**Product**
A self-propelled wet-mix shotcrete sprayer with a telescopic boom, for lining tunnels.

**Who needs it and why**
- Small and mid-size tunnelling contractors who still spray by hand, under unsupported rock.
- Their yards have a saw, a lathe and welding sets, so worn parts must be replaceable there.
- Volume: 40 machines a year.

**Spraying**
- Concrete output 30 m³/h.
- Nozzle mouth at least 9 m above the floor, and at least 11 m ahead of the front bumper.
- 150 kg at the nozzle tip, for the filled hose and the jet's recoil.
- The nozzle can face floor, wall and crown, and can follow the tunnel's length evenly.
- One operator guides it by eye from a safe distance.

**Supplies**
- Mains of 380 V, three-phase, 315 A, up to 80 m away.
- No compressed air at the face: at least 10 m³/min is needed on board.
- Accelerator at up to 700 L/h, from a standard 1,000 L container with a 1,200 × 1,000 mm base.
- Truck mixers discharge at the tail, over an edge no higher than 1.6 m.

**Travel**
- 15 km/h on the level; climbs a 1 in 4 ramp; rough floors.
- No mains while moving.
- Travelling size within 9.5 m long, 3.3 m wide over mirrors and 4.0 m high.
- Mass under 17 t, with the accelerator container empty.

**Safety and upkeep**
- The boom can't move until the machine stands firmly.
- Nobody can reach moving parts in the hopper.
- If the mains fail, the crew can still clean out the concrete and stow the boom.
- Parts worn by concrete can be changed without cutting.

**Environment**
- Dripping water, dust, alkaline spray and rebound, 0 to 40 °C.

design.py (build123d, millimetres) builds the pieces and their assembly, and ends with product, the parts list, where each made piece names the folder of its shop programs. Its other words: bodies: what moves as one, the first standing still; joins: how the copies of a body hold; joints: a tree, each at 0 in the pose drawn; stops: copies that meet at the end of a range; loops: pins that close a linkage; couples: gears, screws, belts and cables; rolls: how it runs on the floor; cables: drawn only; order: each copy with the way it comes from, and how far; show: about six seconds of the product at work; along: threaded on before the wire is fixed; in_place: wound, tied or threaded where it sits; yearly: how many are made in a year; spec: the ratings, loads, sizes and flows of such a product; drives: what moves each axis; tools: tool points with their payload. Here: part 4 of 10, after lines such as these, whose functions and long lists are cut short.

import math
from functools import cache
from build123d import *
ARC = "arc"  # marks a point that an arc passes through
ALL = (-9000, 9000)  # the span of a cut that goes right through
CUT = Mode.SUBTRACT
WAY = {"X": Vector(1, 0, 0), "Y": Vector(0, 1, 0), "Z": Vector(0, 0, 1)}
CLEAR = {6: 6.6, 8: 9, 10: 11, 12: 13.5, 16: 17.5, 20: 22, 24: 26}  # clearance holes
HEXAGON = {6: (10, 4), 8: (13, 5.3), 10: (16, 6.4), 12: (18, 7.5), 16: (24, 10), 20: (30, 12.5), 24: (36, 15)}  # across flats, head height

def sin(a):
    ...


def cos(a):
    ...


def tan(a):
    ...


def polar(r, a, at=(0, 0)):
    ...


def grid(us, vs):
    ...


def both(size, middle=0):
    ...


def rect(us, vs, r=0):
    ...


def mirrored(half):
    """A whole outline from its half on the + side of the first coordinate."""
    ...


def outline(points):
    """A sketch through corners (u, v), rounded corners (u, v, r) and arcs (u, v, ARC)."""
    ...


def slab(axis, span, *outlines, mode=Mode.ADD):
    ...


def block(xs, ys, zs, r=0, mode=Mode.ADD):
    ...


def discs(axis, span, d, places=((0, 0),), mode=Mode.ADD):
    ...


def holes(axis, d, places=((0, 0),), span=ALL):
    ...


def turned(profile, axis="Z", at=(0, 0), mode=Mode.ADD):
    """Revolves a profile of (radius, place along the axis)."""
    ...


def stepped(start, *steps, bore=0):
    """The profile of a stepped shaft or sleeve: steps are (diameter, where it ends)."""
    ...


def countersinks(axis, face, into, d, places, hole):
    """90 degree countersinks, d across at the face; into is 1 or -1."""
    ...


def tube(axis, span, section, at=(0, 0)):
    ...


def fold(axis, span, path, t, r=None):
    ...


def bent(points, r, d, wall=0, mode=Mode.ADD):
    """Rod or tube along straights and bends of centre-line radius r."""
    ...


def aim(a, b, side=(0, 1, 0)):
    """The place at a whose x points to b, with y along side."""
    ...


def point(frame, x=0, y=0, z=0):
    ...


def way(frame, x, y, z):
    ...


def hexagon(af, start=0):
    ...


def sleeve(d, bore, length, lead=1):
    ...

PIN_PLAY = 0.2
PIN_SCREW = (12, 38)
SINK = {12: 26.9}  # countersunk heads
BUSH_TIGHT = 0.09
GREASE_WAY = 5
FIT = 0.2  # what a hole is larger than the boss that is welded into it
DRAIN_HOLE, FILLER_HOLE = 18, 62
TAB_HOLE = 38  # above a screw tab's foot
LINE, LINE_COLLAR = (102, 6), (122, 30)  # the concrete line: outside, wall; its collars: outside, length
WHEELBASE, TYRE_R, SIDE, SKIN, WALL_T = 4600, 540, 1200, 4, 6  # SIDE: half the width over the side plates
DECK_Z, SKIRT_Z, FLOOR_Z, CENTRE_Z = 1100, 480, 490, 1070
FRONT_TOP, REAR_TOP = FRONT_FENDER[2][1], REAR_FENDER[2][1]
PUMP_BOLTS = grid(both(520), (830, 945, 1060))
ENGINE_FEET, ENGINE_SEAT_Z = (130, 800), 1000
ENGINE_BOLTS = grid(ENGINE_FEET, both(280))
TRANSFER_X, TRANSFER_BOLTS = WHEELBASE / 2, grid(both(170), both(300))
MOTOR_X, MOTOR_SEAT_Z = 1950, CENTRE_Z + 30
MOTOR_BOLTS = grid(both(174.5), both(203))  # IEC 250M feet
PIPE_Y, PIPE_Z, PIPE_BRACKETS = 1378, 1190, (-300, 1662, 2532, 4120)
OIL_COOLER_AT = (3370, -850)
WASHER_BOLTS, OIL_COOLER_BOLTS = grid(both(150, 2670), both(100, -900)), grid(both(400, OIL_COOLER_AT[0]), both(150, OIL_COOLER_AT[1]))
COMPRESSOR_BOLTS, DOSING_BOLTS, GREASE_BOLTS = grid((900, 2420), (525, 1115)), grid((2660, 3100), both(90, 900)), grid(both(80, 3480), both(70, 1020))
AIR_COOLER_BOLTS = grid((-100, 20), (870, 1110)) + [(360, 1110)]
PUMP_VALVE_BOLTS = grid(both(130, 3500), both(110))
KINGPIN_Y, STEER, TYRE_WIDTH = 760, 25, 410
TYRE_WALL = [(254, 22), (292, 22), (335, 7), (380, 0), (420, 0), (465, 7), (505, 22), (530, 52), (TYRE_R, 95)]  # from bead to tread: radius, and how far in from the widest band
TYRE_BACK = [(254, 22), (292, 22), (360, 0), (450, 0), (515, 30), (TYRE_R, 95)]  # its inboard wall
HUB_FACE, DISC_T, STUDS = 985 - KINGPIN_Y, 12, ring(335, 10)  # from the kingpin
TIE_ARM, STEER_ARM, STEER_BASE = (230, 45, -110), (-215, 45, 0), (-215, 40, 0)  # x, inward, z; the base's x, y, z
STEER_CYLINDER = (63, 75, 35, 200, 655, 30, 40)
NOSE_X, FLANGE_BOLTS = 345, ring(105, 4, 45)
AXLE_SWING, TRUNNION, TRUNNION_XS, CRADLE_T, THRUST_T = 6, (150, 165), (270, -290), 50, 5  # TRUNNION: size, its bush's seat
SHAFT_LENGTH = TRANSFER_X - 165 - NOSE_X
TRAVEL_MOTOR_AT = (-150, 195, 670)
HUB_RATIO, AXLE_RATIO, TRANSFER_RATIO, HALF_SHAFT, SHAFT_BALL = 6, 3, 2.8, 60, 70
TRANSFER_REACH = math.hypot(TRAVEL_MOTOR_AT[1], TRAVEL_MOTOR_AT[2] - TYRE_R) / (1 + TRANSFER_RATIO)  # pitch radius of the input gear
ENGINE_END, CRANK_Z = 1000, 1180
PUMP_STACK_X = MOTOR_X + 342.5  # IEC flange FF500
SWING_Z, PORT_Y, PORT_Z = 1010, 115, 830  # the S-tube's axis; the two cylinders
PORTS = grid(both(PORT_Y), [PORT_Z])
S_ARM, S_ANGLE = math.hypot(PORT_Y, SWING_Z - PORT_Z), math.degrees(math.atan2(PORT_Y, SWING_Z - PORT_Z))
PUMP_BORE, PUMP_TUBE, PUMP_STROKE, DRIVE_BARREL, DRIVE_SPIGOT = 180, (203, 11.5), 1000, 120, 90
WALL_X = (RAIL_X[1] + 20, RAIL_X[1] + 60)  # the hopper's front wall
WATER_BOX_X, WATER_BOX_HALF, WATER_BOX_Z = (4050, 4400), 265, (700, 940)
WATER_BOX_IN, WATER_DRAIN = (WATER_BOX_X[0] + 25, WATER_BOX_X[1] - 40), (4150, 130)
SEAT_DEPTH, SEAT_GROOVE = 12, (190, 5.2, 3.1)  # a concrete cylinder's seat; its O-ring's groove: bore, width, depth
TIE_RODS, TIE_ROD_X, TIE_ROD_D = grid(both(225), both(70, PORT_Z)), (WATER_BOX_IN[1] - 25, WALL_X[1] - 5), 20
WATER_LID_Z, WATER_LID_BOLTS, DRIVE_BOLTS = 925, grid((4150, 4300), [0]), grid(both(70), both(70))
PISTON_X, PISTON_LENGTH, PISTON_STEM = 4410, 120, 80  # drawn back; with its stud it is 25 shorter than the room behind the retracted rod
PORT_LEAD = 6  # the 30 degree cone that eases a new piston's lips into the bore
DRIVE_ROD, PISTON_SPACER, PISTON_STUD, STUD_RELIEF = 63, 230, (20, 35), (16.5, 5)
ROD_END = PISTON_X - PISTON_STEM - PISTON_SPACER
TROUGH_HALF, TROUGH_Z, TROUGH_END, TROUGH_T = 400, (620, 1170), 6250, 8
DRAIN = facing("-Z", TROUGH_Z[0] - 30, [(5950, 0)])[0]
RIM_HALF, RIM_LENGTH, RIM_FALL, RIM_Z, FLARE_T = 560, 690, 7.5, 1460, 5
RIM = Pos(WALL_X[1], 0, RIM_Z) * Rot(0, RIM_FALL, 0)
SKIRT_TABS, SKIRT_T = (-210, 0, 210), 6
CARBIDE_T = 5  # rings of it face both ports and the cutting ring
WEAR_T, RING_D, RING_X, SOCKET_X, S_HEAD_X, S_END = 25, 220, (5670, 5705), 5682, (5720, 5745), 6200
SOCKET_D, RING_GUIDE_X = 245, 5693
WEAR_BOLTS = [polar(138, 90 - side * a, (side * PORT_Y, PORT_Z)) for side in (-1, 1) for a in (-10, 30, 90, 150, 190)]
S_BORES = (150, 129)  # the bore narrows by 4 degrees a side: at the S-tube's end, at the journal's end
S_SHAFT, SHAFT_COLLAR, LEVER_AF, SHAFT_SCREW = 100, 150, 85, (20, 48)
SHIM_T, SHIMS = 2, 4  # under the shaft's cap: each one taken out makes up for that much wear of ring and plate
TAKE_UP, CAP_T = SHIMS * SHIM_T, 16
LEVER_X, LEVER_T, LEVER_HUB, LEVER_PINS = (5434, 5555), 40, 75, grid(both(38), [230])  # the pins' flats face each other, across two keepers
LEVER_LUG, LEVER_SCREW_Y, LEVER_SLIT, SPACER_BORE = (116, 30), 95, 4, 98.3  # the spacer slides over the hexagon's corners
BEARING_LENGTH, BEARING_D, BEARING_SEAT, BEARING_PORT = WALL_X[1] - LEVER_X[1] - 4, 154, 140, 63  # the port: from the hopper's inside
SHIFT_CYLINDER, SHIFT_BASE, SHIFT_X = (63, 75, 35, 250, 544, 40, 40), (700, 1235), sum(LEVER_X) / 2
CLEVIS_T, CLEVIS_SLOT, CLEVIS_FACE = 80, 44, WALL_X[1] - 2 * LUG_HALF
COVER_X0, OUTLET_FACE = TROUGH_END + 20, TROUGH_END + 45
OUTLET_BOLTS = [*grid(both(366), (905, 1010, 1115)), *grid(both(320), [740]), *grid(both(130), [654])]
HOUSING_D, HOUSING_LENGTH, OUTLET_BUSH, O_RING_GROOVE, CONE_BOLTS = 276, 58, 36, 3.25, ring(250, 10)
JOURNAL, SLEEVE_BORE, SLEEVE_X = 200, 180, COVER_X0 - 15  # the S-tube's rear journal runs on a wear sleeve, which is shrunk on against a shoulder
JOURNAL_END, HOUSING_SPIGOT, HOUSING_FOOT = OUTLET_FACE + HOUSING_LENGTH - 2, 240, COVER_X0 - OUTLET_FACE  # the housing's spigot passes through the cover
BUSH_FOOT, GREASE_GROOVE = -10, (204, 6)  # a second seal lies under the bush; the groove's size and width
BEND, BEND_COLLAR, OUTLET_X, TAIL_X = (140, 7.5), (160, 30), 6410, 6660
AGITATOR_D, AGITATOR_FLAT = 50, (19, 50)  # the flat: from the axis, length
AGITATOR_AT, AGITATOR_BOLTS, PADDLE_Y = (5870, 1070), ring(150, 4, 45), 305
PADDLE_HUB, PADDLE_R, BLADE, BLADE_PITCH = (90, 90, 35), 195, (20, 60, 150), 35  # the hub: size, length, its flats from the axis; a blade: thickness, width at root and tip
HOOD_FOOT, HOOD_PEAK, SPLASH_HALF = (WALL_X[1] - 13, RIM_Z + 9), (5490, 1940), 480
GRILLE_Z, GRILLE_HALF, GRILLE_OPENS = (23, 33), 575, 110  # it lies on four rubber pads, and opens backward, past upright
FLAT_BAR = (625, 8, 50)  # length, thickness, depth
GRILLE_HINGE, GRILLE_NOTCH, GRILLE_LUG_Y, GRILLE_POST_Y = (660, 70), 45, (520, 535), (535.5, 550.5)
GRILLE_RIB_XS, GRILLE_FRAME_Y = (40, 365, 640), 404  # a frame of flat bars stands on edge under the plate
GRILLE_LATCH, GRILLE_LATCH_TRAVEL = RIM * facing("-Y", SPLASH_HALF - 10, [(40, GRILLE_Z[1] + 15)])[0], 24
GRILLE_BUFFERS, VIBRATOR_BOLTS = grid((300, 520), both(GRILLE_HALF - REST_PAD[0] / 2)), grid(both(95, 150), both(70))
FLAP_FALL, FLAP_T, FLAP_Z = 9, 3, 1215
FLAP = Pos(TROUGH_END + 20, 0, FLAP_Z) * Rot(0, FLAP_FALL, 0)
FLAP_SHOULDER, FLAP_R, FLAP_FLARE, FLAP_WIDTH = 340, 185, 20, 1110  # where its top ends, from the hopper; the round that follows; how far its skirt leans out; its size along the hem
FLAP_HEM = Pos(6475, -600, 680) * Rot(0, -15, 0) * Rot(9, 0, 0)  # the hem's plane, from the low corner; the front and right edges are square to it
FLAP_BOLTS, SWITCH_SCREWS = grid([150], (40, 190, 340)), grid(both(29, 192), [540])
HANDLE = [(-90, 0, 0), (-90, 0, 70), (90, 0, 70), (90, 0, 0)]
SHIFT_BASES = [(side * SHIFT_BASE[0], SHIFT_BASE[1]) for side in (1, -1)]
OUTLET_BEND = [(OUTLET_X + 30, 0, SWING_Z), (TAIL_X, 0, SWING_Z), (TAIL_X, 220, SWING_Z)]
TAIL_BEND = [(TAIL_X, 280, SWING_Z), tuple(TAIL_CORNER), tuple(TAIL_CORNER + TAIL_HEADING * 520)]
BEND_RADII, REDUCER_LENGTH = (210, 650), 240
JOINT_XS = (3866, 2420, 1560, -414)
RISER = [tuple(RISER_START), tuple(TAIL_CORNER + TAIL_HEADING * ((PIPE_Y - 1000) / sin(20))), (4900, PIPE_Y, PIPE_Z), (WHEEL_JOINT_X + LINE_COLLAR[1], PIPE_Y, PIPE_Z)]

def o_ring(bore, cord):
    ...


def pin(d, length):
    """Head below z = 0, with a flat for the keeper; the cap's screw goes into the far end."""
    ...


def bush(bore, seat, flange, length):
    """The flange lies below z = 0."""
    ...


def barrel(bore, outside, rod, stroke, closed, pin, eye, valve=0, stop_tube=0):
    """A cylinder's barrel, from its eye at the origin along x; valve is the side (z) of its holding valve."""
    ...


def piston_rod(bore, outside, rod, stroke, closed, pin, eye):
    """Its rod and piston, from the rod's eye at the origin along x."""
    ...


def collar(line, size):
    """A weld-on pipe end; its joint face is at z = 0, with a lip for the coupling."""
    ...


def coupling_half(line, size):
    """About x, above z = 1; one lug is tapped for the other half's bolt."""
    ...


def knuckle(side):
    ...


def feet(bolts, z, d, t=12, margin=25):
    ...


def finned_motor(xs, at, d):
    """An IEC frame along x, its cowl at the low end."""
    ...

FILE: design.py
def make_trunnion_bush():
    with BuildPart() as piece:
        bush(*TRUNNION, THRUST_T, CRADLE_T)
    return piece.part


def make_axle_pinion():
    with BuildPart() as piece:
        turned(stepped(HALF_SHAFT / 2 + 1, (60, 260.1), (80, NOSE_X - 20), (140, NOSE_X)), "X")
        holes("X", 12, FLANGE_BOLTS)
    return piece.part


def make_half_shafts():
    with BuildPart() as piece:
        neck, r = math.sqrt(SHAFT_BALL ** 2 - HALF_SHAFT ** 2) / 2, SHAFT_BALL / 2
        end = [(HALF_SHAFT / 2, KINGPIN_Y - neck), (r, KINGPIN_Y, ARC), (0, KINGPIN_Y + r)]
        turned([*end, *((u, -v, *arc) for u, v, *arc in end[::-1])], "Y")
    return piece.part


def make_left_knuckle():
    with BuildPart() as piece:
        knuckle(-1)
    return piece.part


def make_right_knuckle():
    with BuildPart() as piece:
        knuckle(1)
    return piece.part


def make_wheel_hub():
    with BuildPart() as piece:
        turned(stepped(140.2, (290, HUB_FACE - 25), (385, HUB_FACE), (280, HUB_FACE + 90), (240, HUB_FACE + 110), (70, HUB_FACE + 120)))
        holes("Z", 120, span=(0, 262))
        discs("Z", (SHAFT_BALL / 2 + 0.3, 263), 48)
        discs("Z", (HUB_FACE, HUB_FACE + 36), 20, STUDS)
    return piece.part


def make_tie_rod():
    with BuildPart() as piece:
        y = KINGPIN_Y - TIE_ARM[1]
        discs("Y", both(y - 20), 36)
        discs("Z", both(20), 56, grid([0], both(y)))
        holes("Z", 30, grid([0], both(y)))
    return piece.part


def make_steering_barrel():
    with BuildPart() as piece:
        barrel(*STEER_CYLINDER)
    return piece.part


def make_steering_rod():
    with BuildPart() as piece:
        piston_rod(*STEER_CYLINDER)
    return piece.part


def make_rim():
    with BuildPart() as piece:
        a, b = SIDE - KINGPIN_Y - TYRE_WIDTH + 22, SIDE - KINGPIN_Y - 22
        turned([(140.5, HUB_FACE), (244, HUB_FACE), (244, a - 10), (292, a - 10), (292, a), (254, a), (254, b), (292, b), (292, b + 12), (278, b + 16), (262, b + 6), (250, b + 6), (244, b - 20),
                (236, HUB_FACE + 40), (215, HUB_FACE + DISC_T), (140.5, HUB_FACE + DISC_T)])
        holes("Z", CLEAR[20], STUDS)
    return piece.part


def make_tyre():
    with BuildPart() as piece:
        low, high = SIDE - KINGPIN_Y - TYRE_WIDTH, SIDE - KINGPIN_Y
        mid = (low + high) / 2
        turned([*((r, high - back) for r, back in TYRE_WALL), *((r, low + back) for r, back in TYRE_BACK[::-1])])
        discs("Z", (low + 50, high - 50), 936, mode=CUT)
        for side in (-1, 1):
            groove = Solid.extrude(Plane.YZ.offset(TYRE_R - 36) * outline([(-45, mid - side * 10), (0, mid - side * 10), (45, mid + side * 110), (45, mid + side * 220), (-20, mid + side * 220), (-20, mid + side * 110)]), (60, 0, 0))
            add([Rot(0, 0, 18 * k + 4.5 * side) * groove for k in range(20)], mode=CUT)
    return piece.part


@cache
def make_nut_m20():
    with BuildPart() as piece:
        slab("Z", (0, 18), hexagon(HEXAGON[20][0]))
        holes("Z", 20)
    return piece.part


def make_transfer_box():
    # Between the axles
    with BuildPart() as piece:
        slab("X", both(110), [(-185, 355, 180), (200, 355, 150), (300, 600, 60), (300, 800), (-185, 800)])
        slab("X", (TRAVEL_MOTOR_AT[0], 0), rect(both(90, TRAVEL_MOTOR_AT[1]), both(90, TRAVEL_MOTOR_AT[2]), 20))
        feet(TRANSFER_BOLTS, 800, 16, 20)
        x, y, z = TRAVEL_MOTOR_AT  # the motor
        slab("X", (x - 22, x), rect(both(80, y), both(80, z), 20))
        discs("X", (x - 200, x - 22), 142, [(y, z)])
        slab("X", (x - 330, x - 200), rect(both(85, y), both(48, z), 25))
        holes("X", 45.2, [(y, z)], (x - 120, x))
        turned(stepped(-110, (80.2, -25.1), (2 * TRANSFER_RATIO * TRANSFER_REACH + 4, 25.1), (80.2, 110)), "X", (0, TYRE_R), CUT)
        turned(stepped(TRAVEL_MOTOR_AT[0], (64.2, -25.1), (2 * TRANSFER_REACH + 4, 25.1), (64.2, 80)), "X", TRAVEL_MOTOR_AT[1:], CUT)
    return piece.part


def make_transfer_output():
    with BuildPart() as piece:
        turned(stepped(-165, (140, -145), (80, -25), (2 * TRANSFER_RATIO * TRANSFER_REACH - 1, 25), (80, 145), (140, 165)), "X")
        for span in ((-165, -145), (145, 165)):
            holes("X", 12, FLANGE_BOLTS, span)
    return piece.part


def make_transfer_input():
    with BuildPart() as piece:
        gear_at = TRAVEL_MOTOR_AT[0]
        turned(stepped(gear_at - 75, (64, gear_at - 25), (2 * TRANSFER_REACH - 1, gear_at + 25), (64, -1)))
        discs("Z", (-1, 119.9), 45)  # the motor's shaft
    return piece.part


def make_cardan_shaft():
    # From the transfer box to each axle
    with BuildPart() as piece:
        ends = [(140, 14), (70, 50), (82, 150), (60, 200)]
        turned(stepped(0, *ends, (90, SHAFT_LENGTH - 450), (70, SHAFT_LENGTH - 150), (82, SHAFT_LENGTH - 50), (70, SHAFT_LENGTH - 14), (140, SHAFT_LENGTH)), "X")
        holes("X", CLEAR[12], FLANGE_BOLTS)
    return piece.part


def make_diesel_engine():
    # Under the hood
    with BuildPart() as piece:
        slab("X", (80, 860), mirrored([(120, 830, 30), (150, 1030), (210, 1120), (170, 1400), (150, 1620), (110, 1620), (110, 1700, 30)]))
        turned(stepped(860, (440, ENGINE_END - 40), (300, ENGINE_END)), "X", (0, CRANK_Z))
        turned(stepped(-60, (480, -30), (110, 80)), "X", (0, 1480))
        slab("X", (-170, -60), rect(both(320), (1130, 1820), 30))
        discs("X", (150, 800), 170, [(215, 1610)])
        discs("X", (450, 850), 190, [(-200, 1650)])
        discs("X", (100, 320), 150, [(-230, 1330)])
        discs("X", (600, 870), 120, [(235, 1230)])
        bent([(700, -170, 1200), (700, -290, 1260), (700, -290, 1470)], 40, 12)  # dipstick
        discs("Z", (1470, 1500), 30, [(700, -290)])
        bent([(790, -140, 1350), (790, -280, 1380), (790, -280, 1470)], 50, 45)  # oil filler
        block((850, 990), (-320, -130), (1430, 1580), 20)  # coolant bottle
        discs("Z", (1580, 1605), 50, [(930, -280)])
        add(aim((780, 215, 1610), (1050, 261, 1610), (-46, 270, 0)) * Solid.make_cylinder(35, 280, Plane.YZ))
        discs("Z", (1400, 1660), 110, [(1085, 265)])  # the exhaust's spark arrester
        tube("Z", (620, 1400), (70, 2), (1100, 270))
        for x in ENGINE_FEET:
            block(both(45, x), both(320), (ENGINE_SEAT_Z, ENGINE_SEAT_Z + 25))
        holes("Z", CLEAR[16], ENGINE_BOLTS, (ENGINE_SEAT_Z, ENGINE_SEAT_Z + 25))
        slab("X", (ENGINE_END, ENGINE_END + 22), [(-140, CRANK_Z, 22), (0, CRANK_Z - 95, 75), (140, CRANK_Z, 22), (0, CRANK_Z + 95, 75)])  # the travel pump
        block((ENGINE_END + 22, ENGINE_END + 230), both(62), both(95, CRANK_Z), 25)
        discs("X", (ENGINE_END + 230, ENGINE_END + 320), 110, [(0, CRANK_Z)])
    return piece.part


def make_pump_motor():
    # Between the cabinets and the bays
    with BuildPart() as piece:
        end = PUMP_STACK_X - MOTOR_X
        finned_motor((-500, end - 22), (0, 250), 480)
        turned(stepped(end - 22, (550, end), (450, end + 5)), "X", (0, 250))
        block(both(210), both(245), (0, 35), 8)
        block(both(150), both(120), (30, 90))
        block(both(130), both(110), (450, 600), 15)
        holes("Z", 24, MOTOR_BOLTS, (0, 35))
        holes("Z", 56, MOTOR_BOLTS, (35, 120))  # the fins are cut back over the feet
        turned([(r, end + x) for r, x in ((225, 0), (275, 0), (275, 20), (230, 20), (230, 30), (115, 220), (0, 220), (0, 200), (100, 200), (210, 20), (225, 6))], "X", (0, 250))  # the bell housing
        for size, (a, b) in ((115, (220, 460)), (100, (460, 660)), (75, (660, 790)), (55, (790, 880))):  # the pumps
            slab("X", (end + a, end + b), rect(both(size), both(size, 250), 25))
        holes("X", 45.2, [(0, 250)], (end + 200, end + 300))
        holes("Z", 60, [(end + 100, 0)], (0, 250))  # the bell housing's leak and inspection hole
        turned(stepped(end - 300, (70.2, end - 250.1), (90.2, end - 199.9), (70.2, end + 5)), "X", (0, 250), CUT)
    return piece.part


def make_pump_motor_shaft():
    """The motor's shaft, the coupling and the pumps' shaft."""
    with BuildPart() as piece:
        turned(stepped(-299.9, (70, -250), (90, -200), (70, 0), (65, 12), (135, 190), (45, 299.9)))
    return piece.part


def make_pump_valve_block():
    # On the centre deck
    with BuildPart() as piece:
        feet(PUMP_VALVE_BOLTS, CENTRE_Z, 10)
        block(both(105, 3500), both(130), (CENTRE_Z + 12, CENTRE_Z + 190))
        discs("Y", both(190), 50, grid((3430, 3500, 3570), [CENTRE_Z + 150]))
        turned([(0, CENTRE_Z + 190), (55, CENTRE_Z + 190), (80, CENTRE_Z + 215), (80, CENTRE_Z + 545), (60, CENTRE_Z + 580), (25, CENTRE_Z + 600), (0, CENTRE_Z + 600)], "Z", (3500, -45))
        discs("Z", (CENTRE_Z + 190, CENTRE_Z + 450), 90, [(3500, 85)])
    return piece.part


def make_compressor():
    # Behind the louvred panels
    with BuildPart() as piece:
        feet(COMPRESSOR_BOLTS, FLOOR_Z, 20, 20, 28)
        y, z = 820, FLOOR_Z + 310
        block((1000, 2350), both(200, y), (FLOOR_Z + 20, FLOOR_Z + 180))
        finned_motor((880, 1800), (y, z), 540)
        turned(stepped(1800, (480, 1830), (380, 1980), (330, 2400)), "X", (y, z))
        block((1250, 1520), both(120, y), (z + 230, z + 380), 15)
        discs("Z", (z + 100, 1400), 140, [(1900, y), (2200, y)])
        turned([(0, 1000), (130, 1000), (220, 1080), (220, 2220), (130, 2300), (0, 2300)], "X", (y, 1560))
        discs("X", (1700, 2150), 260, [(y + 30, 1880)])
    return piece.part


def make_air_cooler():
    with BuildPart() as piece:
        feet(AIR_COOLER_BOLTS, FRONT_TOP, 10, 6)
        block((-130, 610), (930, 1070), (FRONT_TOP + 6, 2080))
        discs("Y", (780, 930), 400, [(240, 1420), (240, 1850)])
    return piece.part


def make_oil_cooler():
    # It lies over the slots in the left floor and blows down through them, drawing from the bay's open inner side and the louvres
    with BuildPart() as piece:
        x, y = OIL_COOLER_AT
        feet(OIL_COOLER_BOLTS, FLOOR_Z, 10)
        block(both(380, x), both(204, y), (FLOOR_Z, FLOOR_Z + 100))
        discs("Z", (FLOOR_Z + 100, FLOOR_Z + 190), 340, grid(both(180, x), [y]))
    return piece.part


def make_pressure_washer():
    # Behind its door
    with BuildPart() as piece:
        feet(WASHER_BOLTS, FLOOR_Z, 10)
        block((2520, 2700), both(70, -900), (FLOOR_Z + 12, FLOOR_Z + 200), 15)
        discs("X", (2700, 2860), 110, [(-900, FLOOR_Z + 110)])
    return piece.part


def make_dosing_pump():
    # Under the oil tank
    with BuildPart() as piece:
        feet(DOSING_BOLTS, FLOOR_Z, 10)
        block((2700, 3060), both(50, 900), (FLOOR_Z + 12, FLOOR_Z + 110))
        turned(stepped(2600, (120, 2720), (170, 2840), (100, 3130), (150, 3160)), "X", (900, FLOOR_Z + 150))
        discs("Z", (FLOOR_Z + 150, FLOOR_Z + 300), 60, [(2780, 900)])
    return piece.part


def make_grease_pump():
    with BuildPart() as piece:
        feet(GREASE_BOLTS, FLOOR_Z, 10)
        turned(stepped(FLOOR_Z + 12, (130, FLOOR_Z + 110), (160, FLOOR_Z + 360)), "Z", (3480, 1020))
    return piece.part


# ---------------------------------------------------------------- concrete pump
def plate_through(corners, t):
    """A flat plate on these corners, thickened to the side from which they run anticlockwise."""
    extrude(Face(Wire.make_polygon(corners)), t)


def flare(side):
    """A side of the funnel: its foot on the trough, its top under the rim, all in one plane."""
    foot = [Vector(x, side * TROUGH_HALF, TROUGH_Z[1]) for x in (WALL_X[1], COVER_X0)]
    back, front = (Vector(point(RIM, x)) for x in (RIM_LENGTH, 0))
    spread = (RIM_HALF + 45 - TROUGH_HALF) / (front.Z - TROUGH_Z[1])
    return [*foot, *(Vector(p.X, side * (TROUGH_HALF + spread * (p.Z - TROUGH_Z[1])), p.Z) for p in (back, front))]


def flare_place(side):
    """The middle of that side's plate; the right one is the left one turned over."""
    foot, *_, top = flare(side)
    return Plane(foot, WAY["X"], WAY["X"].cross(top - foot)).offset(-side * FLARE_T / 2).location


def cylinder_seats(face, into, port=PUMP_BORE + 2):
    """Both ports of a plate, with a seat and an O-ring's groove for each concrete cylinder."""
    (bore, width, depth), floor = SEAT_GROOVE, face + into * SEAT_DEPTH
    holes("X", port, PORTS)
    holes("X", PUMP_TUBE[0] + FIT, PORTS, (face, floor))
    for at in PORTS:
        turned(rect((bore / 2, bore / 2 + width), sorted((floor, floor + into * depth))), "X", at, CUT)


def u_cup(rod):
    """A rod seal as fitted, 7.5 wide and 10 high: its heel lies on z = 0, its lips open to the pressure."""
    turned([(rod / 2 + u, z) for u, z in ((0.3, 0), (7.2, 0), (7.2, 4), (7.6, 8.2), (6.6, 10), (5.2, 10), (3.75, 5.5), (2.3, 10), (0.9, 10), (-0.1, 8.2), (0.3, 4))])


def water_box_end():
    y, (low, high) = WATER_BOX_HALF, WATER_BOX_Z
    return mirrored([(y, low, 24), (y, high, 10)])


def s_path():
    """The S-tube's centre line: two arcs between short straights."""
    a, b = S_HEAD_X[1] + 20, S_END - 20
    middle = ((a + b) / 2, 0, -S_ARM / 2)
    return [Edge.make_line((S_HEAD_X[1], 0, -S_ARM), (a, 0, -S_ARM)), Edge.make_tangent_arc((a, 0, -S_ARM), (1, 0, 0), middle),
            Edge.make_tangent_arc((b, 0, 0), (-1, 0, 0), middle), Edge.make_line((b, 0, 0), (S_END, 0, 0))]


def s_body(wall, mode=Mode.ADD):
    """The S-tube's bore, grown by wall: full through the first arc, narrowing through the second."""
    lead, first, second, tail = s_path()
    sweep(Plane(lead.position_at(0), z_dir=(1, 0, 0)) * Face(Wire.make_circle(PUMP_BORE / 2 + wall)), Wire([lead, first]), mode=mode)
    rings = [Plane(second.position_at(k / 4), (0, 1, 0), -second.tangent_at(k / 4)) * Face(Wire.make_circle((S_BORES[0] + (PUMP_BORE - S_BORES[0]) * k / 4) / 2 + wall)) for k in range(5)]
    loft(rings, mode=mode)
    discs("X", (tail.position_at(0).X, S_END), S_BORES[0] + 2 * wall, mode=mode)


def end_of(points, first):
    """The joint face of the collar on one end of a pipe, with z pointing out of it."""
    a, b = (Vector(p) for p in (points[:2] if first else points[:-3:-1]))
    out = (a - b).normalized()
    return Plane(a + out * LINE_COLLAR[1], z_dir=out, x_dir=WAY["Z"].cross(out)).location


def on_pipe(a, b, along):
    """The place on top of the line, so far from a toward b."""
    heading = (Vector(b) - Vector(a)).normalized()
    return aim(Vector(a) + heading * along, b, WAY["Z"].cross(heading)) * Pos(0, 0, LINE[0] / 2)


def straight(k):
    return [(JOINT_XS[k] - 30, PIPE_Y, PIPE_Z), (JOINT_XS[k + 1] + 30, PIPE_Y, PIPE_Z)]


def on_joint(collar_place):
    """A coupling's place, with x along the pipe and its bolts upright."""
    return collar_place * Plane((0, 0, 0), (0, 0, 1), (0, 1, 0)).location


def make_hopper_front():
    with BuildPart() as piece:
        low, half, wing = TROUGH_Z[0] - 15, TROUGH_HALF + 15, SHIFT_BASE[0] + 115
        slab("X", WALL_X, mirrored([(half, low, 150), (half, 770), (570, 770, 20), (570, TROUGH_Z[1]), (wing, TROUGH_Z[1], 15), (wing, SHIFT_BASE[1] + 60, 15), (RIM_HALF + 50, RIM_Z + 8)]))
        cylinder_seats(WALL_X[0], 1)
        holes("X", BEARING_SEAT, [(0, SWING_Z)])
        holes("X", CLEAR[20], PUMP_BOLTS)
        holes("X", 12, WEAR_BOLTS)
        holes("X", TIE_ROD_D, TIE_RODS)
        holes("X", SHIFT_CYLINDER[5], SHIFT_BASES)
    return piece.part


def make_hopper_trough():
    with BuildPart() as piece:
        fold("X", (WALL_X[1], TROUGH_END), [(-TROUGH_HALF, TROUGH_Z[1]), (-TROUGH_HALF, TROUGH_Z[0]), (TROUGH_HALF, TROUGH_Z[0]), (TROUGH_HALF, TROUGH_Z[1])], TROUGH_T, 242)
        holes("Y", 54, [AGITATOR_AT])
        holes("Z", BEND[0] - 2 * BEND[1], [point(DRAIN)[:2]])
    return piece.part


def make_drain_cap():
    # Taken off to wash the hopper out
    with BuildPart() as piece:
        turned([(0, -BEND_COLLAR[1]), (BEND[0] / 2, -BEND_COLLAR[1]), (BEND[0] / 2, -12), (BEND_COLLAR[0] / 2, -12), (BEND_COLLAR[0] / 2, 0), (0, 0)])
    return piece.part


def make_hopper_back():
    with BuildPart() as piece:
        slab("X", (TROUGH_END, COVER_X0), mirrored([(TROUGH_HALF, TROUGH_Z[0], 250), (TROUGH_HALF, TROUGH_Z[1])]))
        slab("X", ALL, rect(both(260), (695, 1130), 100), mode=CUT)
        holes("X", 16, OUTLET_BOLTS)
    return piece.part


def make_hopper_side_flare():
    with BuildPart() as piece:
        slab("Z", both(FLARE_T / 2), [point(flare_place(-1).inverse(), *p)[:2] for p in flare(-1)])
    return piece.part


def make_hopper_back_flare():
    with BuildPart() as piece:
        plate_through([flare(-1)[1], flare(1)[1], flare(1)[2], flare(-1)[2]], FLARE_T)
    return piece.part


def make_hopper_rim():
    with BuildPart() as piece:
        a, b, c = RIM_HALF, RIM_LENGTH, SPLASH_HALF - 20
        slab("Z", (0, 8), [(0, -c), (0, -a - 55), (b + 55, -a - 55, 40), (b + 55, a + 55, 40), (0, a + 55), (0, c), (b - 10, a - 60), (b - 10, 60 - a)])
        holes("Z", 6, SWITCH_SCREWS)
    return piece.part


def make_grille_switch():
    # Under the grille's edge, it stops pump and agitator as the grille is lifted
    with BuildPart() as piece:
        feet(SWITCH_SCREWS, 8, 6, 5, 10)
        block((172, 212), both(10, SWITCH_SCREWS[0][1]), (13, GRILLE_Z[0] - 2), 2)
    return piece.part


@cache
def make_screw_tab():
    with BuildPart() as piece:
        slab("Y", (0, 8), [(-25, 0), (25, 0), (18, 60, 8), (-18, 60, 8)])
        holes("Y", 8, [(0, TAB_HOLE)])
    return piece.part


def make_skirt_rubber():
    with BuildPart() as piece:
        slab("Y", (0, SKIRT_T), rect(both(280), (0, 80)))
        holes("Y", 10.5, grid(SKIRT_TABS, [TAB_HOLE]))
    return piece.part


@cache
def make_skirt_washer():
    with BuildPart() as piece:
        turned(stepped(0, (24, 2), bore=8.4))
    return piece.part


def make_hopper_grille():
    # Its 30 mm square holes, and the narrow gap at its front edge, keep hands off the blades
    with BuildPart() as piece:
        a, c, notch = GRILLE_HALF, SPLASH_HALF - 5, GRILLE_HINGE[0] - GRILLE_NOTCH
        slab("Z", GRILLE_Z, [(x, y, 5) for y, x in mirrored([(c, 8), (c, 190), (a, 190), (a, notch), (GRILLE_LUG_Y[1], notch), (GRILLE_LUG_Y[1], RIM_LENGTH + 5)])])
        slab("Z", ALL, *(rect(both(15, x), both(15, y), 5) for x in (*range(79, 340, 42), *range(398, 610, 42)) for y in range(-378, 380, 42) if x > 280 or abs(y) > 100), mode=CUT)  # none under the vibrator
        holes("Z", 12, VIBRATOR_BOLTS)
    return piece.part


def make_grille_rib():
    with BuildPart() as piece:
        _, t, depth = FLAT_BAR
        block(both(t / 2), both(GRILLE_FRAME_Y), (GRILLE_Z[0] - depth, GRILLE_Z[0]))
    return piece.part


def make_flat_bar():
    """A rib on each side of the hopper, the sides of the grille's frame, and the rail over the boom's valve bank."""
    with BuildPart() as piece:
        length, t, depth = FLAT_BAR
        block(both(length / 2), both(t / 2), (0, depth))
    return piece.part


def make_grille_lug():
    # Inside the hopper's rubber skirt, like the rest of the hinge
    with BuildPart() as piece:
        x, z = GRILLE_HINGE
        slab("Y", (0, GRILLE_LUG_Y[1] - GRILLE_LUG_Y[0]), [(x - 32, GRILLE_Z[1]), (x + 30, GRILLE_Z[1]), (x + 26, z + 28, 24), (x - 26, z + 28, 24)])
        holes("Y", 16.5, [GRILLE_HINGE])
    return piece.part


def make_grille_post():
    """The open grille leans on its slanted edge."""
    with BuildPart() as piece:
        (x, z), lean = GRILLE_HINGE, 180 - GRILLE_OPENS
        edge = [polar(along, lean, polar(z - GRILLE_Z[1], lean + 90, GRILLE_HINGE)) for along in (GRILLE_NOTCH + 20, 0)]
        slab("Y", (0, GRILLE_POST_Y[1] - GRILLE_POST_Y[0]), [(edge[1][0], 8), (x + 35, 8), (x + 35, z + 40, 15), (edge[0][0] + 15, edge[0][1]), *edge])
        holes("Y", 12, [GRILLE_HINGE])
    return piece.part


def make_shoulder_screw():
    with BuildPart() as piece:
        turned(stepped(-15, (12, 0), (16, 16), (24, 27)))
        slab("Z", (21, 27), hexagon(8), mode=CUT)
    return piece.part


def make_grille_latch():
    # Its bolt shoots into the splash cheek, and keeps the grille down on its buffers
    with BuildPart() as piece:
        block(both(15), both(15), (0, 100), 3)
        holes("Z", 16.2)
        holes("Z", 22.2, span=(30, 38 + GRILLE_LATCH_TRAVEL))
    return piece.part


def make_grille_latch_bolt():
    with BuildPart() as piece:
        turned(stepped(-26, (16, 30), (22, 38), (16, 112), (28, 130)))
    return piece.part


def make_vibrator():
    with BuildPart() as piece:
        feet(VIBRATOR_BOLTS, GRILLE_Z[1], 12, 18, 18)
        block(both(35, 150), both(60), (GRILLE_Z[1] + 18, 110))
        turned(stepped(-95, (150, -85), (130, 85), (150, 95)), "Y", (150, 150))
    return piece.part


def make_splash_hood():
    with BuildPart() as piece:
        fold("Y", both(SPLASH_HALF), [HOOD_FOOT, HOOD_PEAK, (HOOD_PEAK[0] + 130, HOOD_PEAK[1] + 25)], SKIN)
    return piece.part


def make_splash_cheek():
    with BuildPart() as piece:
        slab("Y", (0, SKIN), [(HOOD_FOOT[0] - 5, RIM_Z + 8), (WALL_X[1], RIM_Z + 8), point(RIM, 0, 0, 8)[::2], point(RIM, 155, 0, 8)[::2], (5800, RIM_Z + 30, 10), (HOOD_PEAK[0] + 130, HOOD_PEAK[1] + 30), (HOOD_PEAK[0] - 6, HOOD_PEAK[1] + 4)])
        holes("Y", 16.5, [point(GRILLE_LATCH)[::2]])
    return piece.part


@cache
def make_handle():
    with BuildPart() as piece:
        bent(HANDLE, 30, 14)
    return piece.part


def make_agitator_pad():
    with BuildPart() as piece:
        discs("Y", (0, 20), 190)
        holes("Y", 54)
        holes("Y", 12, AGITATOR_BOLTS)
    return piece.part


def make_shaft_bearing():
    with BuildPart() as piece:
        wall = WALL_X[1] - WALL_X[0]
        neck, bore, seat = BEARING_SEAT / 2 - 1, S_SHAFT / 2 + 0.5, S_SHAFT / 2 + 7.5
        turned([(bore, 0), (neck, 0), (neck, wall), (BEARING_D / 2, wall), (BEARING_D / 2, BEARING_LENGTH), (seat + 1, BEARING_LENGTH), (seat, BEARING_LENGTH - 3), (seat, 5), (bore, 5)])
        holes("X", 6, [(0, BEARING_PORT)], (0, 100))
    return piece.part


def make_shaft_bush():
    # The S-tube's front bearing; its flange takes the lever's thrust
    with BuildPart() as piece:
        bush(S_SHAFT, S_SHAFT + 15, 3.5, BEARING_LENGTH - 16)
        holes("X", GREASE_WAY, [(0, BEARING_LENGTH - BEARING_PORT)], (0, 100))
    return piece.part


def make_shaft_seal():
    with BuildPart() as piece:
        u_cup(S_SHAFT)
    return piece.part


@cache
def make_grease_union():
    with BuildPart() as piece:
        turned(stepped(-7, (6, 0), (10, 20), bore=3))
    return piece.part


def clevis_blank():
    y, wall, (far, near) = SHIFT_BASE[0], WALL_X[0], both(CLEVIS_SLOT / 2, SHIFT_X)
    slab("Z", both(CLEVIS_T / 2), [(wall, y - 160), (wall, y + 100), (CLEVIS_FACE, y + 100, 25), (CLEVIS_FACE, y - 50, 10), (far, y - 50), (far, y + 42, 10), (near, y + 42, 10),
                                   (near, y - 50), (wall - 45, y - 50, 20), (wall - 15, y - 160)])


def make_shift_clevis():
    # On the hopper's wall, it holds a shift cylinder's pin on both sides of the eye
    with BuildPart() as piece:
        clevis_blank()
        holes("X", SHIFT_CYLINDER[5], [(SHIFT_BASE[0], 0)])
    return piece.part


def make_concrete_cylinder():
    # Honed tube (H8) with a hard-chromed bore, held between its seats by the tie rods, so that it can be turned round or changed
    with BuildPart() as piece:
        tube("X", (WATER_BOX_X[1] - SEAT_DEPTH, WALL_X[0] + SEAT_DEPTH), PUMP_TUBE)
    return piece.part


@cache
def make_cylinder_o_ring():
    with BuildPart() as piece:
        o_ring(SEAT_GROOVE[0], 4)
    return piece.part


def make_pump_tie_rod():
    with BuildPart() as piece:
        discs("Z", TIE_ROD_X, TIE_ROD_D)
    return piece.part


def make_water_box_rear():
    with BuildPart() as piece:
        slab("X", (WATER_BOX_IN[1], WATER_BOX_X[1]), water_box_end())
        cylinder_seats(WATER_BOX_X[1], -1, PUMP_BORE)
        for at in PORTS:
            turned([(0, WATER_BOX_IN[1]), (PUMP_BORE / 2 + PORT_LEAD, WATER_BOX_IN[1]), (0, WATER_BOX_IN[1] + (PUMP_BORE / 2 + PORT_LEAD) / tan(30))], "X", at, CUT)
        holes("X", CLEAR[TIE_ROD_D], TIE_RODS)
    return piece.part


def make_water_box_front():
    with BuildPart() as piece:
        slab("X", (WATER_BOX_X[0], WATER_BOX_IN[0]), water_box_end())
        holes("X", DRIVE_SPIGOT + FIT, PORTS)  # milled: they centre the drive cylinders
        holes("X", 20, [(y + u, z + v) for y, z in PORTS for u, v in DRIVE_BOLTS])
    return piece.part


def make_water_box_trough():
    # Its water rinses the pistons' backs
    with BuildPart() as piece:
        y, low = WATER_BOX_HALF, WATER_BOX_Z[0]
        fold("X", WATER_BOX_IN, [(-y, WATER_LID_Z), (-y, low), (y, low), (y, WATER_LID_Z)], 8)
        holes("Z", DRAIN_HOLE, [WATER_DRAIN])
    return piece.part


def make_water_box_web():
    # It carries the pumping force between the two rods
    with BuildPart() as piece:
        slab("Y", both(10), rect(WATER_BOX_IN, (WATER_BOX_Z[0] + 8, WATER_LID_Z)))
        holes("Y", 50, [(sum(WATER_BOX_X) / 2, WATER_BOX_Z[0] + 55)])
        holes("Z", 8, WATER_LID_BOLTS, (WATER_LID_Z - 17, WATER_LID_Z))
    return piece.part


def make_water_box_lid():
    # It keeps hands off the rods
    with BuildPart() as piece:
        block((WATER_BOX_IN[0] + 2, WATER_BOX_IN[1] - 2), both(WATER_BOX_HALF), (WATER_LID_Z, WATER_LID_Z + 3), 5)
        holes("Z", CLEAR[8], WATER_LID_BOLTS)
    return piece.part


def make_drive_barrel():
    # Between the rails
    with BuildPart() as piece:
        x = WATER_BOX_X[0]
        back = x - 70 - PUMP_STROKE - 80
        turned([(0, back - 40), (DRIVE_BARREL / 2, back - 40), (DRIVE_BARREL / 2, x), (DRIVE_SPIGOT / 2, x), (DRIVE_SPIGOT / 2, x + 20), (31.6, x + 20), (31.6, x - 70), (50, x - 70), (50, back), (0, back)], "X")
        slab("X", (x - 30, x), rect(both(95), both(95), 20))
        holes("X", 63.2, span=(x - 30, x))
        holes("X", CLEAR[20], DRIVE_BOLTS)
    return piece.part


def make_drive_rod():
    with BuildPart() as piece:
        back = WATER_BOX_X[0] - 70 - PUMP_STROKE - 80
        turned(stepped(back, (99.8, back + 80), (DRIVE_ROD, ROD_END)), "X")
        holes("X", PISTON_STUD[0], span=(ROD_END - 45, ROD_END))
    return piece.part


def make_piston_spacer():
    # With it out, the rod draws the piston into the water box to be changed; a bar in the cross hole turns it
    with BuildPart() as piece:
        d, length = PISTON_STUD
        turned(stepped(0, (DRIVE_ROD, PISTON_SPACER), (STUD_RELIEF[0], PISTON_SPACER + STUD_RELIEF[1]), (d, PISTON_SPACER + length)))
        holes("Z", d, span=(0, length + 5))
        holes("X", 16, [(0, PISTON_SPACER / 2)])
    return piece.part


def make_concrete_piston():
    # In its cylinder
    with BuildPart() as piece:
        r, x = PUMP_BORE / 2 - 0.05, PISTON_X
        turned([(0, x), (r - 6, x), (r, x + 10), (r, x + 35), (r - 8, x + 45), (r - 8, x + 75), (r, x + 85), (r, x + PISTON_LENGTH), (0, x + PISTON_LENGTH)], "X")
        turned(stepped(x - PISTON_STEM - PISTON_STUD[1], (PISTON_STUD[0], x - PISTON_STEM), (DRIVE_ROD, x)), "X")
    return piece.part


def make_spectacle_plate():
    # The wear plate inside the hopper, bedded on the wall in sealant
    with BuildPart() as piece:
        r = 160
        waist = math.sqrt(r * r - PORT_Y ** 2)
        slab("X", (WALL_X[1], WALL_X[1] + WEAR_T), [(0, PORT_Z - waist), (PORT_Y + r, PORT_Z, ARC), (0, PORT_Z + waist), (-PORT_Y - r, PORT_Z, ARC)])
        holes("X", PUMP_BORE, PORTS)
        holes("X", RING_D + FIT, PORTS, (RING_X[0] - CARBIDE_T, RING_X[0]))
        holes("X", CLEAR[12], WEAR_BOLTS)
        countersinks("X", WALL_X[1] + WEAR_T, -1, SINK[12] + 3, WEAR_BOLTS, CLEAR[12])
    return piece.part


def make_cutting_ring():
    # It floats in the S-tube's socket, behind its carbide face
    with BuildPart() as piece:
        turned(sleeve(RING_D, PUMP_BORE, RING_X[1] - RING_X[0] - CARBIDE_T))
        holes("X", 14, [(0, RING_GUIDE_X - RING_X[0] - CARBIDE_T)], (RING_D / 2 - 6, RING_D))  # the guide screw's tip lets it float, and keeps it from turning
    return piece.part


def make_carbide_ring():
    # Inside the hopper
    with BuildPart() as piece:
        turned(stepped(0, (RING_D, CARBIDE_T), bore=PUMP_BORE))
    return piece.part


def make_rubber_spring():
    """18 thick, squeezed to 15: it presses the cutting ring on the spectacle plate."""
    with BuildPart() as piece:
        discs("Z", (0, 18), RING_D)
        holes("Z", PUMP_BORE + 4)
    return piece.part


def make_ring_socket():
    # It guides the cutting ring
    with BuildPart() as piece:
        turned(sleeve(SOCKET_D, RING_D + 0.4, S_HEAD_X[0] - SOCKET_X))
        holes("X", 8, [(0, RING_GUIDE_X - SOCKET_X)], (0, SOCKET_D))
    return piece.part


def make_s_tube_head():
    with BuildPart() as piece:
        hub, low = SHAFT_COLLAR / 2 + 18, (0, -S_ARM)
        spread = math.degrees(math.asin((128 - hub) / S_ARM))
        slab("X", S_HEAD_X, [polar(hub, spread), (0, hub, ARC), polar(hub, 180 - spread), polar(128, 180 - spread, low), (0, -S_ARM - 128, ARC), polar(128, spread, low)])
        holes("X", PUMP_BORE, [low])
        holes("X", S_SHAFT)
    return piece.part

def make_s_tube():
    # Inside the hopper, with its ends bevelled for the welds
    with BuildPart() as piece:
        s_body(PUMP_TUBE[1])
        s_body(0, CUT)
        for x, z, bore, bevel in ((S_HEAD_X[1], -S_ARM, PUMP_BORE, 6), (S_END, 0, S_BORES[0], -6)):
            land, r = bore / 2 + 2.5, bore / 2 + PUMP_TUBE[1] + 1
            turned([(land, x), (r, x), (r, x + bevel)], "X", (0, z), CUT)
    return piece.part


def make_s_tube_gusset():
    # It ties the shaft to the top of the tube
    with BuildPart() as piece:
        bend, r = s_path()[1], PUMP_TUBE[0] / 2
        start, middle, end = (tuple(bend.position_at(k) + bend.tangent_at(k).cross(WAY["Y"]) * r)[::2] for k in (0, 0.5, 1))
        slab("Y", both(10), [(S_HEAD_X[1], start[1] + 14), (S_HEAD_X[1] + 14, start[1]), start, (*middle, ARC), end, (end[0] - 12, end[1] + 16), (S_HEAD_X[1] + 25, 55), (S_HEAD_X[1], 55)])
    return piece.part


def shaft_profile(end):
    """From the back of the S-tube's head: spigot, the collar that is welded, and a taper down to the journal."""
    r, head = (S_SHAFT - PIN_PLAY) / 2, S_HEAD_X[1] - S_HEAD_X[0]
    return [(0, 0), (r, 0), (r, head), (SHAFT_COLLAR / 2, head), (SHAFT_COLLAR / 2, head + 15), (r + 6, head + 28), (r, head + 42), (r, end), (0, end)]


def make_s_tube_shaft():
    # Through the hopper's front wall
    with BuildPart() as piece:
        shoulder, length = S_HEAD_X[1] - LEVER_X[1] - TAKE_UP, S_HEAD_X[1] - LEVER_X[0]
        turned(shaft_profile(shoulder))
        slab("Z", (shoulder, length), hexagon(LEVER_AF))
        holes("Z", SHAFT_SCREW[0], span=(length - SHAFT_SCREW[1], length))
    return piece.part


def make_shaft_cap():
    # It bears on the lever, and its bolt draws the shaft up to the shims and the cutting ring against the spectacle plate
    with BuildPart() as piece:
        r, top, hole = LEVER_HUB - 10, TAKE_UP + CAP_T, CLEAR[SHAFT_SCREW[0]] / 2
        turned([(S_SHAFT / 2, 0), (r, 0), (r, top - 1), (r - 1, top), (hole, top), (hole, TAKE_UP), (S_SHAFT / 2, TAKE_UP)])
    return piece.part


def make_shaft_shim():
    # Inside the cap
    with BuildPart() as piece:
        discs("Z", (0, SHIM_T), LEVER_AF - 5)
        holes("Z", CLEAR[SHAFT_SCREW[0]])
    return piece.part


def make_outlet_journal():
    with BuildPart() as piece:
        r, seat, shoulder, length = (JOURNAL - PIN_PLAY) / 2, (SLEEVE_BORE + BUSH_TIGHT) / 2, SLEEVE_X - S_END, JOURNAL_END - S_END
        turned([(S_BORES[0] / 2, 0), (r, 0), (r, shoulder), (seat, shoulder), (seat, length - 3), (seat - 1, length), (S_BORES[1] / 2, length), (S_BORES[1] / 2, length - 10)])
    return piece.part


def make_wear_sleeve():
    # Hardened, ground and hard-chromed to this size; the bush and both seals run on it, and it is changed with them
    with BuildPart() as piece:
        turned(sleeve(JOURNAL - PIN_PLAY, SLEEVE_BORE, JOURNAL_END - SLEEVE_X))
    return piece.part


def make_outlet_cover():
    """Bedded on the hopper's back in sealant; the S-tube comes out through the opening behind it."""
    with BuildPart() as piece:
        slab("X", (COVER_X0, OUTLET_FACE), mirrored([(TROUGH_HALF, TROUGH_Z[0], 250), (TROUGH_HALF, TROUGH_Z[1] - 2, 10)]))
        holes("X", HOUSING_SPIGOT + FIT, [(0, SWING_Z)])
        holes("X", CLEAR[16], OUTLET_BOLTS)
    return piece.part


def make_outlet_rib():
    # Above and below the housing, under the flap
    with BuildPart() as piece:
        slab("Z", (0, 20), [(OUTLET_FACE + x, y, *r) for y, x, *r in mirrored([(345, 0), (345, 15), (60, 125, 40)])])
    return piece.part


def make_outlet_housing():
    with BuildPart() as piece:
        groove = HOUSING_LENGTH - O_RING_GROOVE
        lip, seal = JOURNAL / 2 + 1, BUSH_FOOT - 11
        turned([(lip, HOUSING_FOOT), (HOUSING_SPIGOT / 2, HOUSING_FOOT), (HOUSING_SPIGOT / 2, 0), (HOUSING_D / 2, 0), (HOUSING_D / 2, HOUSING_LENGTH), (112.05, HOUSING_LENGTH), (112.05, groove), (107.5, groove),
                (107.5, seal), (lip, seal)])
        holes("Z", 12, CONE_BOLTS, (HOUSING_LENGTH - 22, HOUSING_LENGTH))
        holes("X", 6, [(0, OUTLET_BUSH / 2)], (0, 200))
    return piece.part


def make_outlet_cone():
    """Unbolted to change bush and seal."""
    with BuildPart() as piece:
        length, bore = OUTLET_X - BEND_COLLAR[1] - OUTLET_FACE - HOUSING_LENGTH, BEND[0] / 2 - BEND[1]
        spigot = OUTLET_BUSH + 10 - HOUSING_LENGTH
        turned([(101, spigot), (107.4, spigot), (107.4, 0), (HOUSING_D / 2, 0), (HOUSING_D / 2, length), (bore, length), (bore, length - 8), (S_BORES[1] / 2, -1), (101, -1)])
        holes("Z", CLEAR[12], CONE_BOLTS)
    return piece.part


def make_outlet_o_ring():
    with BuildPart() as piece:
        o_ring(216, 4)
    return piece.part


def make_outlet_seal():
    # One at each end of the bush. The one whose lips face the hopper keeps the concrete from the bush, and lets spent grease out all round
    with BuildPart() as piece:
        u_cup(JOURNAL)
    return piece.part


def outlet_bush_profile():
    return [(r, OUTLET_BUSH - z) for r, z in sleeve(215 + BUSH_TIGHT, JOURNAL, OUTLET_BUSH - BUSH_FOOT)]


def make_outlet_bush():
    # The S-tube's rear bearing; its ring groove leads the grease all round
    with BuildPart() as piece:
        turned(outlet_bush_profile())
        discs("Z", both(GREASE_GROOVE[1] / 2, OUTLET_BUSH / 2), GREASE_GROOVE[0], mode=CUT)
        holes("X", GREASE_WAY, [(0, OUTLET_BUSH / 2)], (0, 200))
    return piece.part


def lever_blank():
    (reach, lug), (y, z), r = LEVER_LUG, LEVER_PINS[1], SHIFT_CYLINDER[5]
    slab("X", (0, LEVER_T), [(-LEVER_HUB, 0), (0, -LEVER_HUB, ARC), (math.sqrt(LEVER_HUB ** 2 - lug ** 2), -lug), (reach, -lug, 10), (reach, lug, 3), (70, lug, 5), (y + r, z + r, r - 2), (-y - r, z + r, r - 2)])
    block(ALL, (0, reach), both(LEVER_SLIT / 2), mode=CUT)


def make_shift_lever():
    # One of two plates ahead of the hopper's wall; a screw draws its slit hub tight on the shaft's hexagon
    with BuildPart() as piece:
        lever_blank()
        slab("X", ALL, hexagon(LEVER_AF + 0.06), mode=CUT)
        holes("X", SHIFT_CYLINDER[5], LEVER_PINS)
        holes("X", PIN_SCREW[0], [(0, LEVER_PINS[0][1])])
        holes("Z", CLEAR[20], [(LEVER_T / 2, LEVER_SCREW_Y)], (0, LEVER_LUG[1]))
        holes("Z", 20, [(LEVER_T / 2, LEVER_SCREW_Y)], (-LEVER_LUG[1], 0))
    return piece.part


def make_lever_spacer():
    # Between the lever's plates
    with BuildPart() as piece:
        turned(sleeve(2 * LEVER_HUB - 20, SPACER_BORE, LEVER_X[1] - LEVER_X[0] - 2 * LEVER_T))
    return piece.part


def make_lever_pin():
    with BuildPart() as piece:
        pin(SHIFT_CYLINDER[5], LEVER_X[1] - LEVER_X[0])
    return piece.part


@cache
def make_shift_barrel():
    with BuildPart() as piece:
        barrel(*SHIFT_CYLINDER)
    return piece.part


@cache
def make_shift_rod():
    with BuildPart() as piece:
        piston_rod(*SHIFT_CYLINDER)
    return piece.part


def make_agitator_shaft():
    # Ground bar with a flat for the motor
    with BuildPart() as piece:
        half = TROUGH_HALF + 70
        discs("Z", both(half), AGITATOR_D)
        block((AGITATOR_FLAT[0], AGITATOR_D), ALL, (-half, AGITATOR_FLAT[1] - half), mode=CUT)
        holes("X", 16, grid([0], both(PADDLE_Y)))
    return piece.part


def make_paddle_hub():
    with BuildPart() as piece:
        d, length, flat = PADDLE_HUB
        turned(sleeve(d, AGITATOR_D + 0.1, length))
        for side in (-1, 1):
            block(ALL, sorted((side * flat, side * d)), ALL, mode=CUT)
        holes("X", CLEAR[16], [(0, length / 2)])
    return piece.part


def make_paddle_blade():
    # Inside the hopper
    with BuildPart() as piece:
        t, root, tip = BLADE
        slab("X", both(t / 2), [(y, z, *r) for z, y, *r in mirrored([(root / 2, PADDLE_HUB[2]), (root / 2, 60, 20), (tip / 2, 100, 20), (tip / 2, PADDLE_R, 25)])])
    return piece.part


def make_agitator_motor():
    with BuildPart() as piece:
        turned(stepped(0, (190, 16), (110, 110), (122, 260), (110, 330)))
        block((-30, 30), (50, 90), (200, 300))
        holes("Z", CLEAR[12], AGITATOR_BOLTS, (0, 16))
        holes("Z", 70.2, span=(0, 70))
    return piece.part


def make_agitator_motor_sleeve():
    with BuildPart() as piece:
        turned(stepped(0, (70, 69.9)))
        r, (flat, depth) = AGITATOR_D / 2 + 0.02, AGITATOR_FLAT
        half = math.sqrt(r * r - (flat + 0.03) ** 2)
        slab("Z", (0, depth), [(flat + 0.03, half), (-r, 0, ARC), (flat + 0.03, -half)], mode=CUT)
    return piece.part


def make_agitator_bearing():
    with BuildPart() as piece:
        turned(stepped(0, (190, 16), (110, 80)))
        holes("Z", CLEAR[12], AGITATOR_BOLTS, (0, 16))
        holes("Z", AGITATOR_D + 0.06, span=(0, 50.1))
    return piece.part


def make_flap_ledge():
    with BuildPart() as piece:
        block((17.5, 180), (0, 380), (-FLAP_T - 8, -FLAP_T))
        holes("Z", 8, FLAP_BOLTS)
    return piece.part


def flap_body(wall, mode=Mode.ADD):
    """The hood's form, less wall, above the plane of its hem: its section turns a corner on the left, and runs on straight over the bend."""
    top = Vector(FLAP_SHOULDER * cos(FLAP_FALL), FLAP_Z - FLAP_SHOULDER * sin(FLAP_FALL))
    centre = tuple(top - Vector(polar(FLAP_R, 90 - FLAP_FALL)))[:2]
    a, m, b = (polar(FLAP_R - wall, angle, centre) for angle in (90 - FLAP_FALL, (90 - FLAP_FALL + FLAP_FLARE) / 2, FLAP_FLARE))
    foot = polar(700, FLAP_FLARE - 90, b)
    section = FLAP_HEM.inverse() * Pos(TROUGH_END + 20, 0, 0) * (Plane.XZ * outline([(0, foot[1]), (0, a[1] + a[0] * tan(FLAP_FALL)), a, (*m, ARC), b, foot]))
    upright = Axis(point(FLAP_HEM.inverse(), TROUGH_END + 20), way(FLAP_HEM.inverse(), 0, 0, -1))
    add(Solid.revolve(section, 90, upright) + Solid.extrude(section, Vector(way(FLAP_HEM.inverse(), 0, 1, 0)) * FLAP_WIDTH), mode=mode)


def make_outlet_flap():
    """A rounded hood that keeps spilt concrete off the outlet and its bend; it is open on the right, where the line leaves."""
    with BuildPart() as piece:
        flap_body(0)
        flap_body(FLAP_T, CUT)
        block((0, 900), (-200, FLAP_WIDTH), (0, 900), mode=Mode.INTERSECT)
        add([FLAP_HEM.inverse() * FLAP * Solid.make_cylinder(CLEAR[8] / 2, 20, Plane((u, v, -10))) for u, v in FLAP_BOLTS], mode=CUT)
    return piece.part


@cache
def make_bend_collar():
    with BuildPart() as piece:
        collar(BEND, BEND_COLLAR)
    return piece.part


@cache
def make_bend_coupling():
    with BuildPart() as piece:
        coupling_half(BEND, BEND_COLLAR)
    return piece.part


def make_outlet_bend():
    with BuildPart() as piece:
        bent(OUTLET_BEND, BEND_RADII[0], *BEND)
    return piece.part


def make_tail_bend():
    with BuildPart() as piece:
        bent(TAIL_BEND, BEND_RADII[1], *BEND)
    return piece.part


def make_reducer():
    with BuildPart() as piece:
        turned([(BEND[0] / 2 - BEND[1], 0), (BEND[0] / 2, 0), (BEND[0] / 2, 30), (LINE[0] / 2, REDUCER_LENGTH), (LINE[0] / 2 - LINE[1], REDUCER_LENGTH), (LINE[0] / 2 - LINE[1], REDUCER_LENGTH - 25)])
    return piece.part


def make_riser_pipe():
    with BuildPart() as piece:
        bent(RISER, 600, *LINE)
    return piece.part


def make_rear_pipe():
    with BuildPart() as piece:
        tube("X", [p[0] for p in straight(0)], LINE, (PIPE_Y, PIPE_Z))
    return piece.part


@cache
def make_middle_pipe():
    with BuildPart() as piece:
        tube("X", [p[0] for p in straight(1)], LINE, (PIPE_Y, PIPE_Z))
    return piece.part


def make_front_pipe():
    with BuildPart() as piece:
        tube("X", [p[0] for p in straight(2)], LINE, (PIPE_Y, PIPE_Z))
    return piece.part


@cache
def make_hose_end():
    with BuildPart() as piece:
        turned([*stepped(0, (LINE_COLLAR[0], 12), (LINE[0], 35), (124, 160), bore=LINE[0] - 2 * LINE[1])[:-1], (38, 160), (38, 60)])
    return piece.part
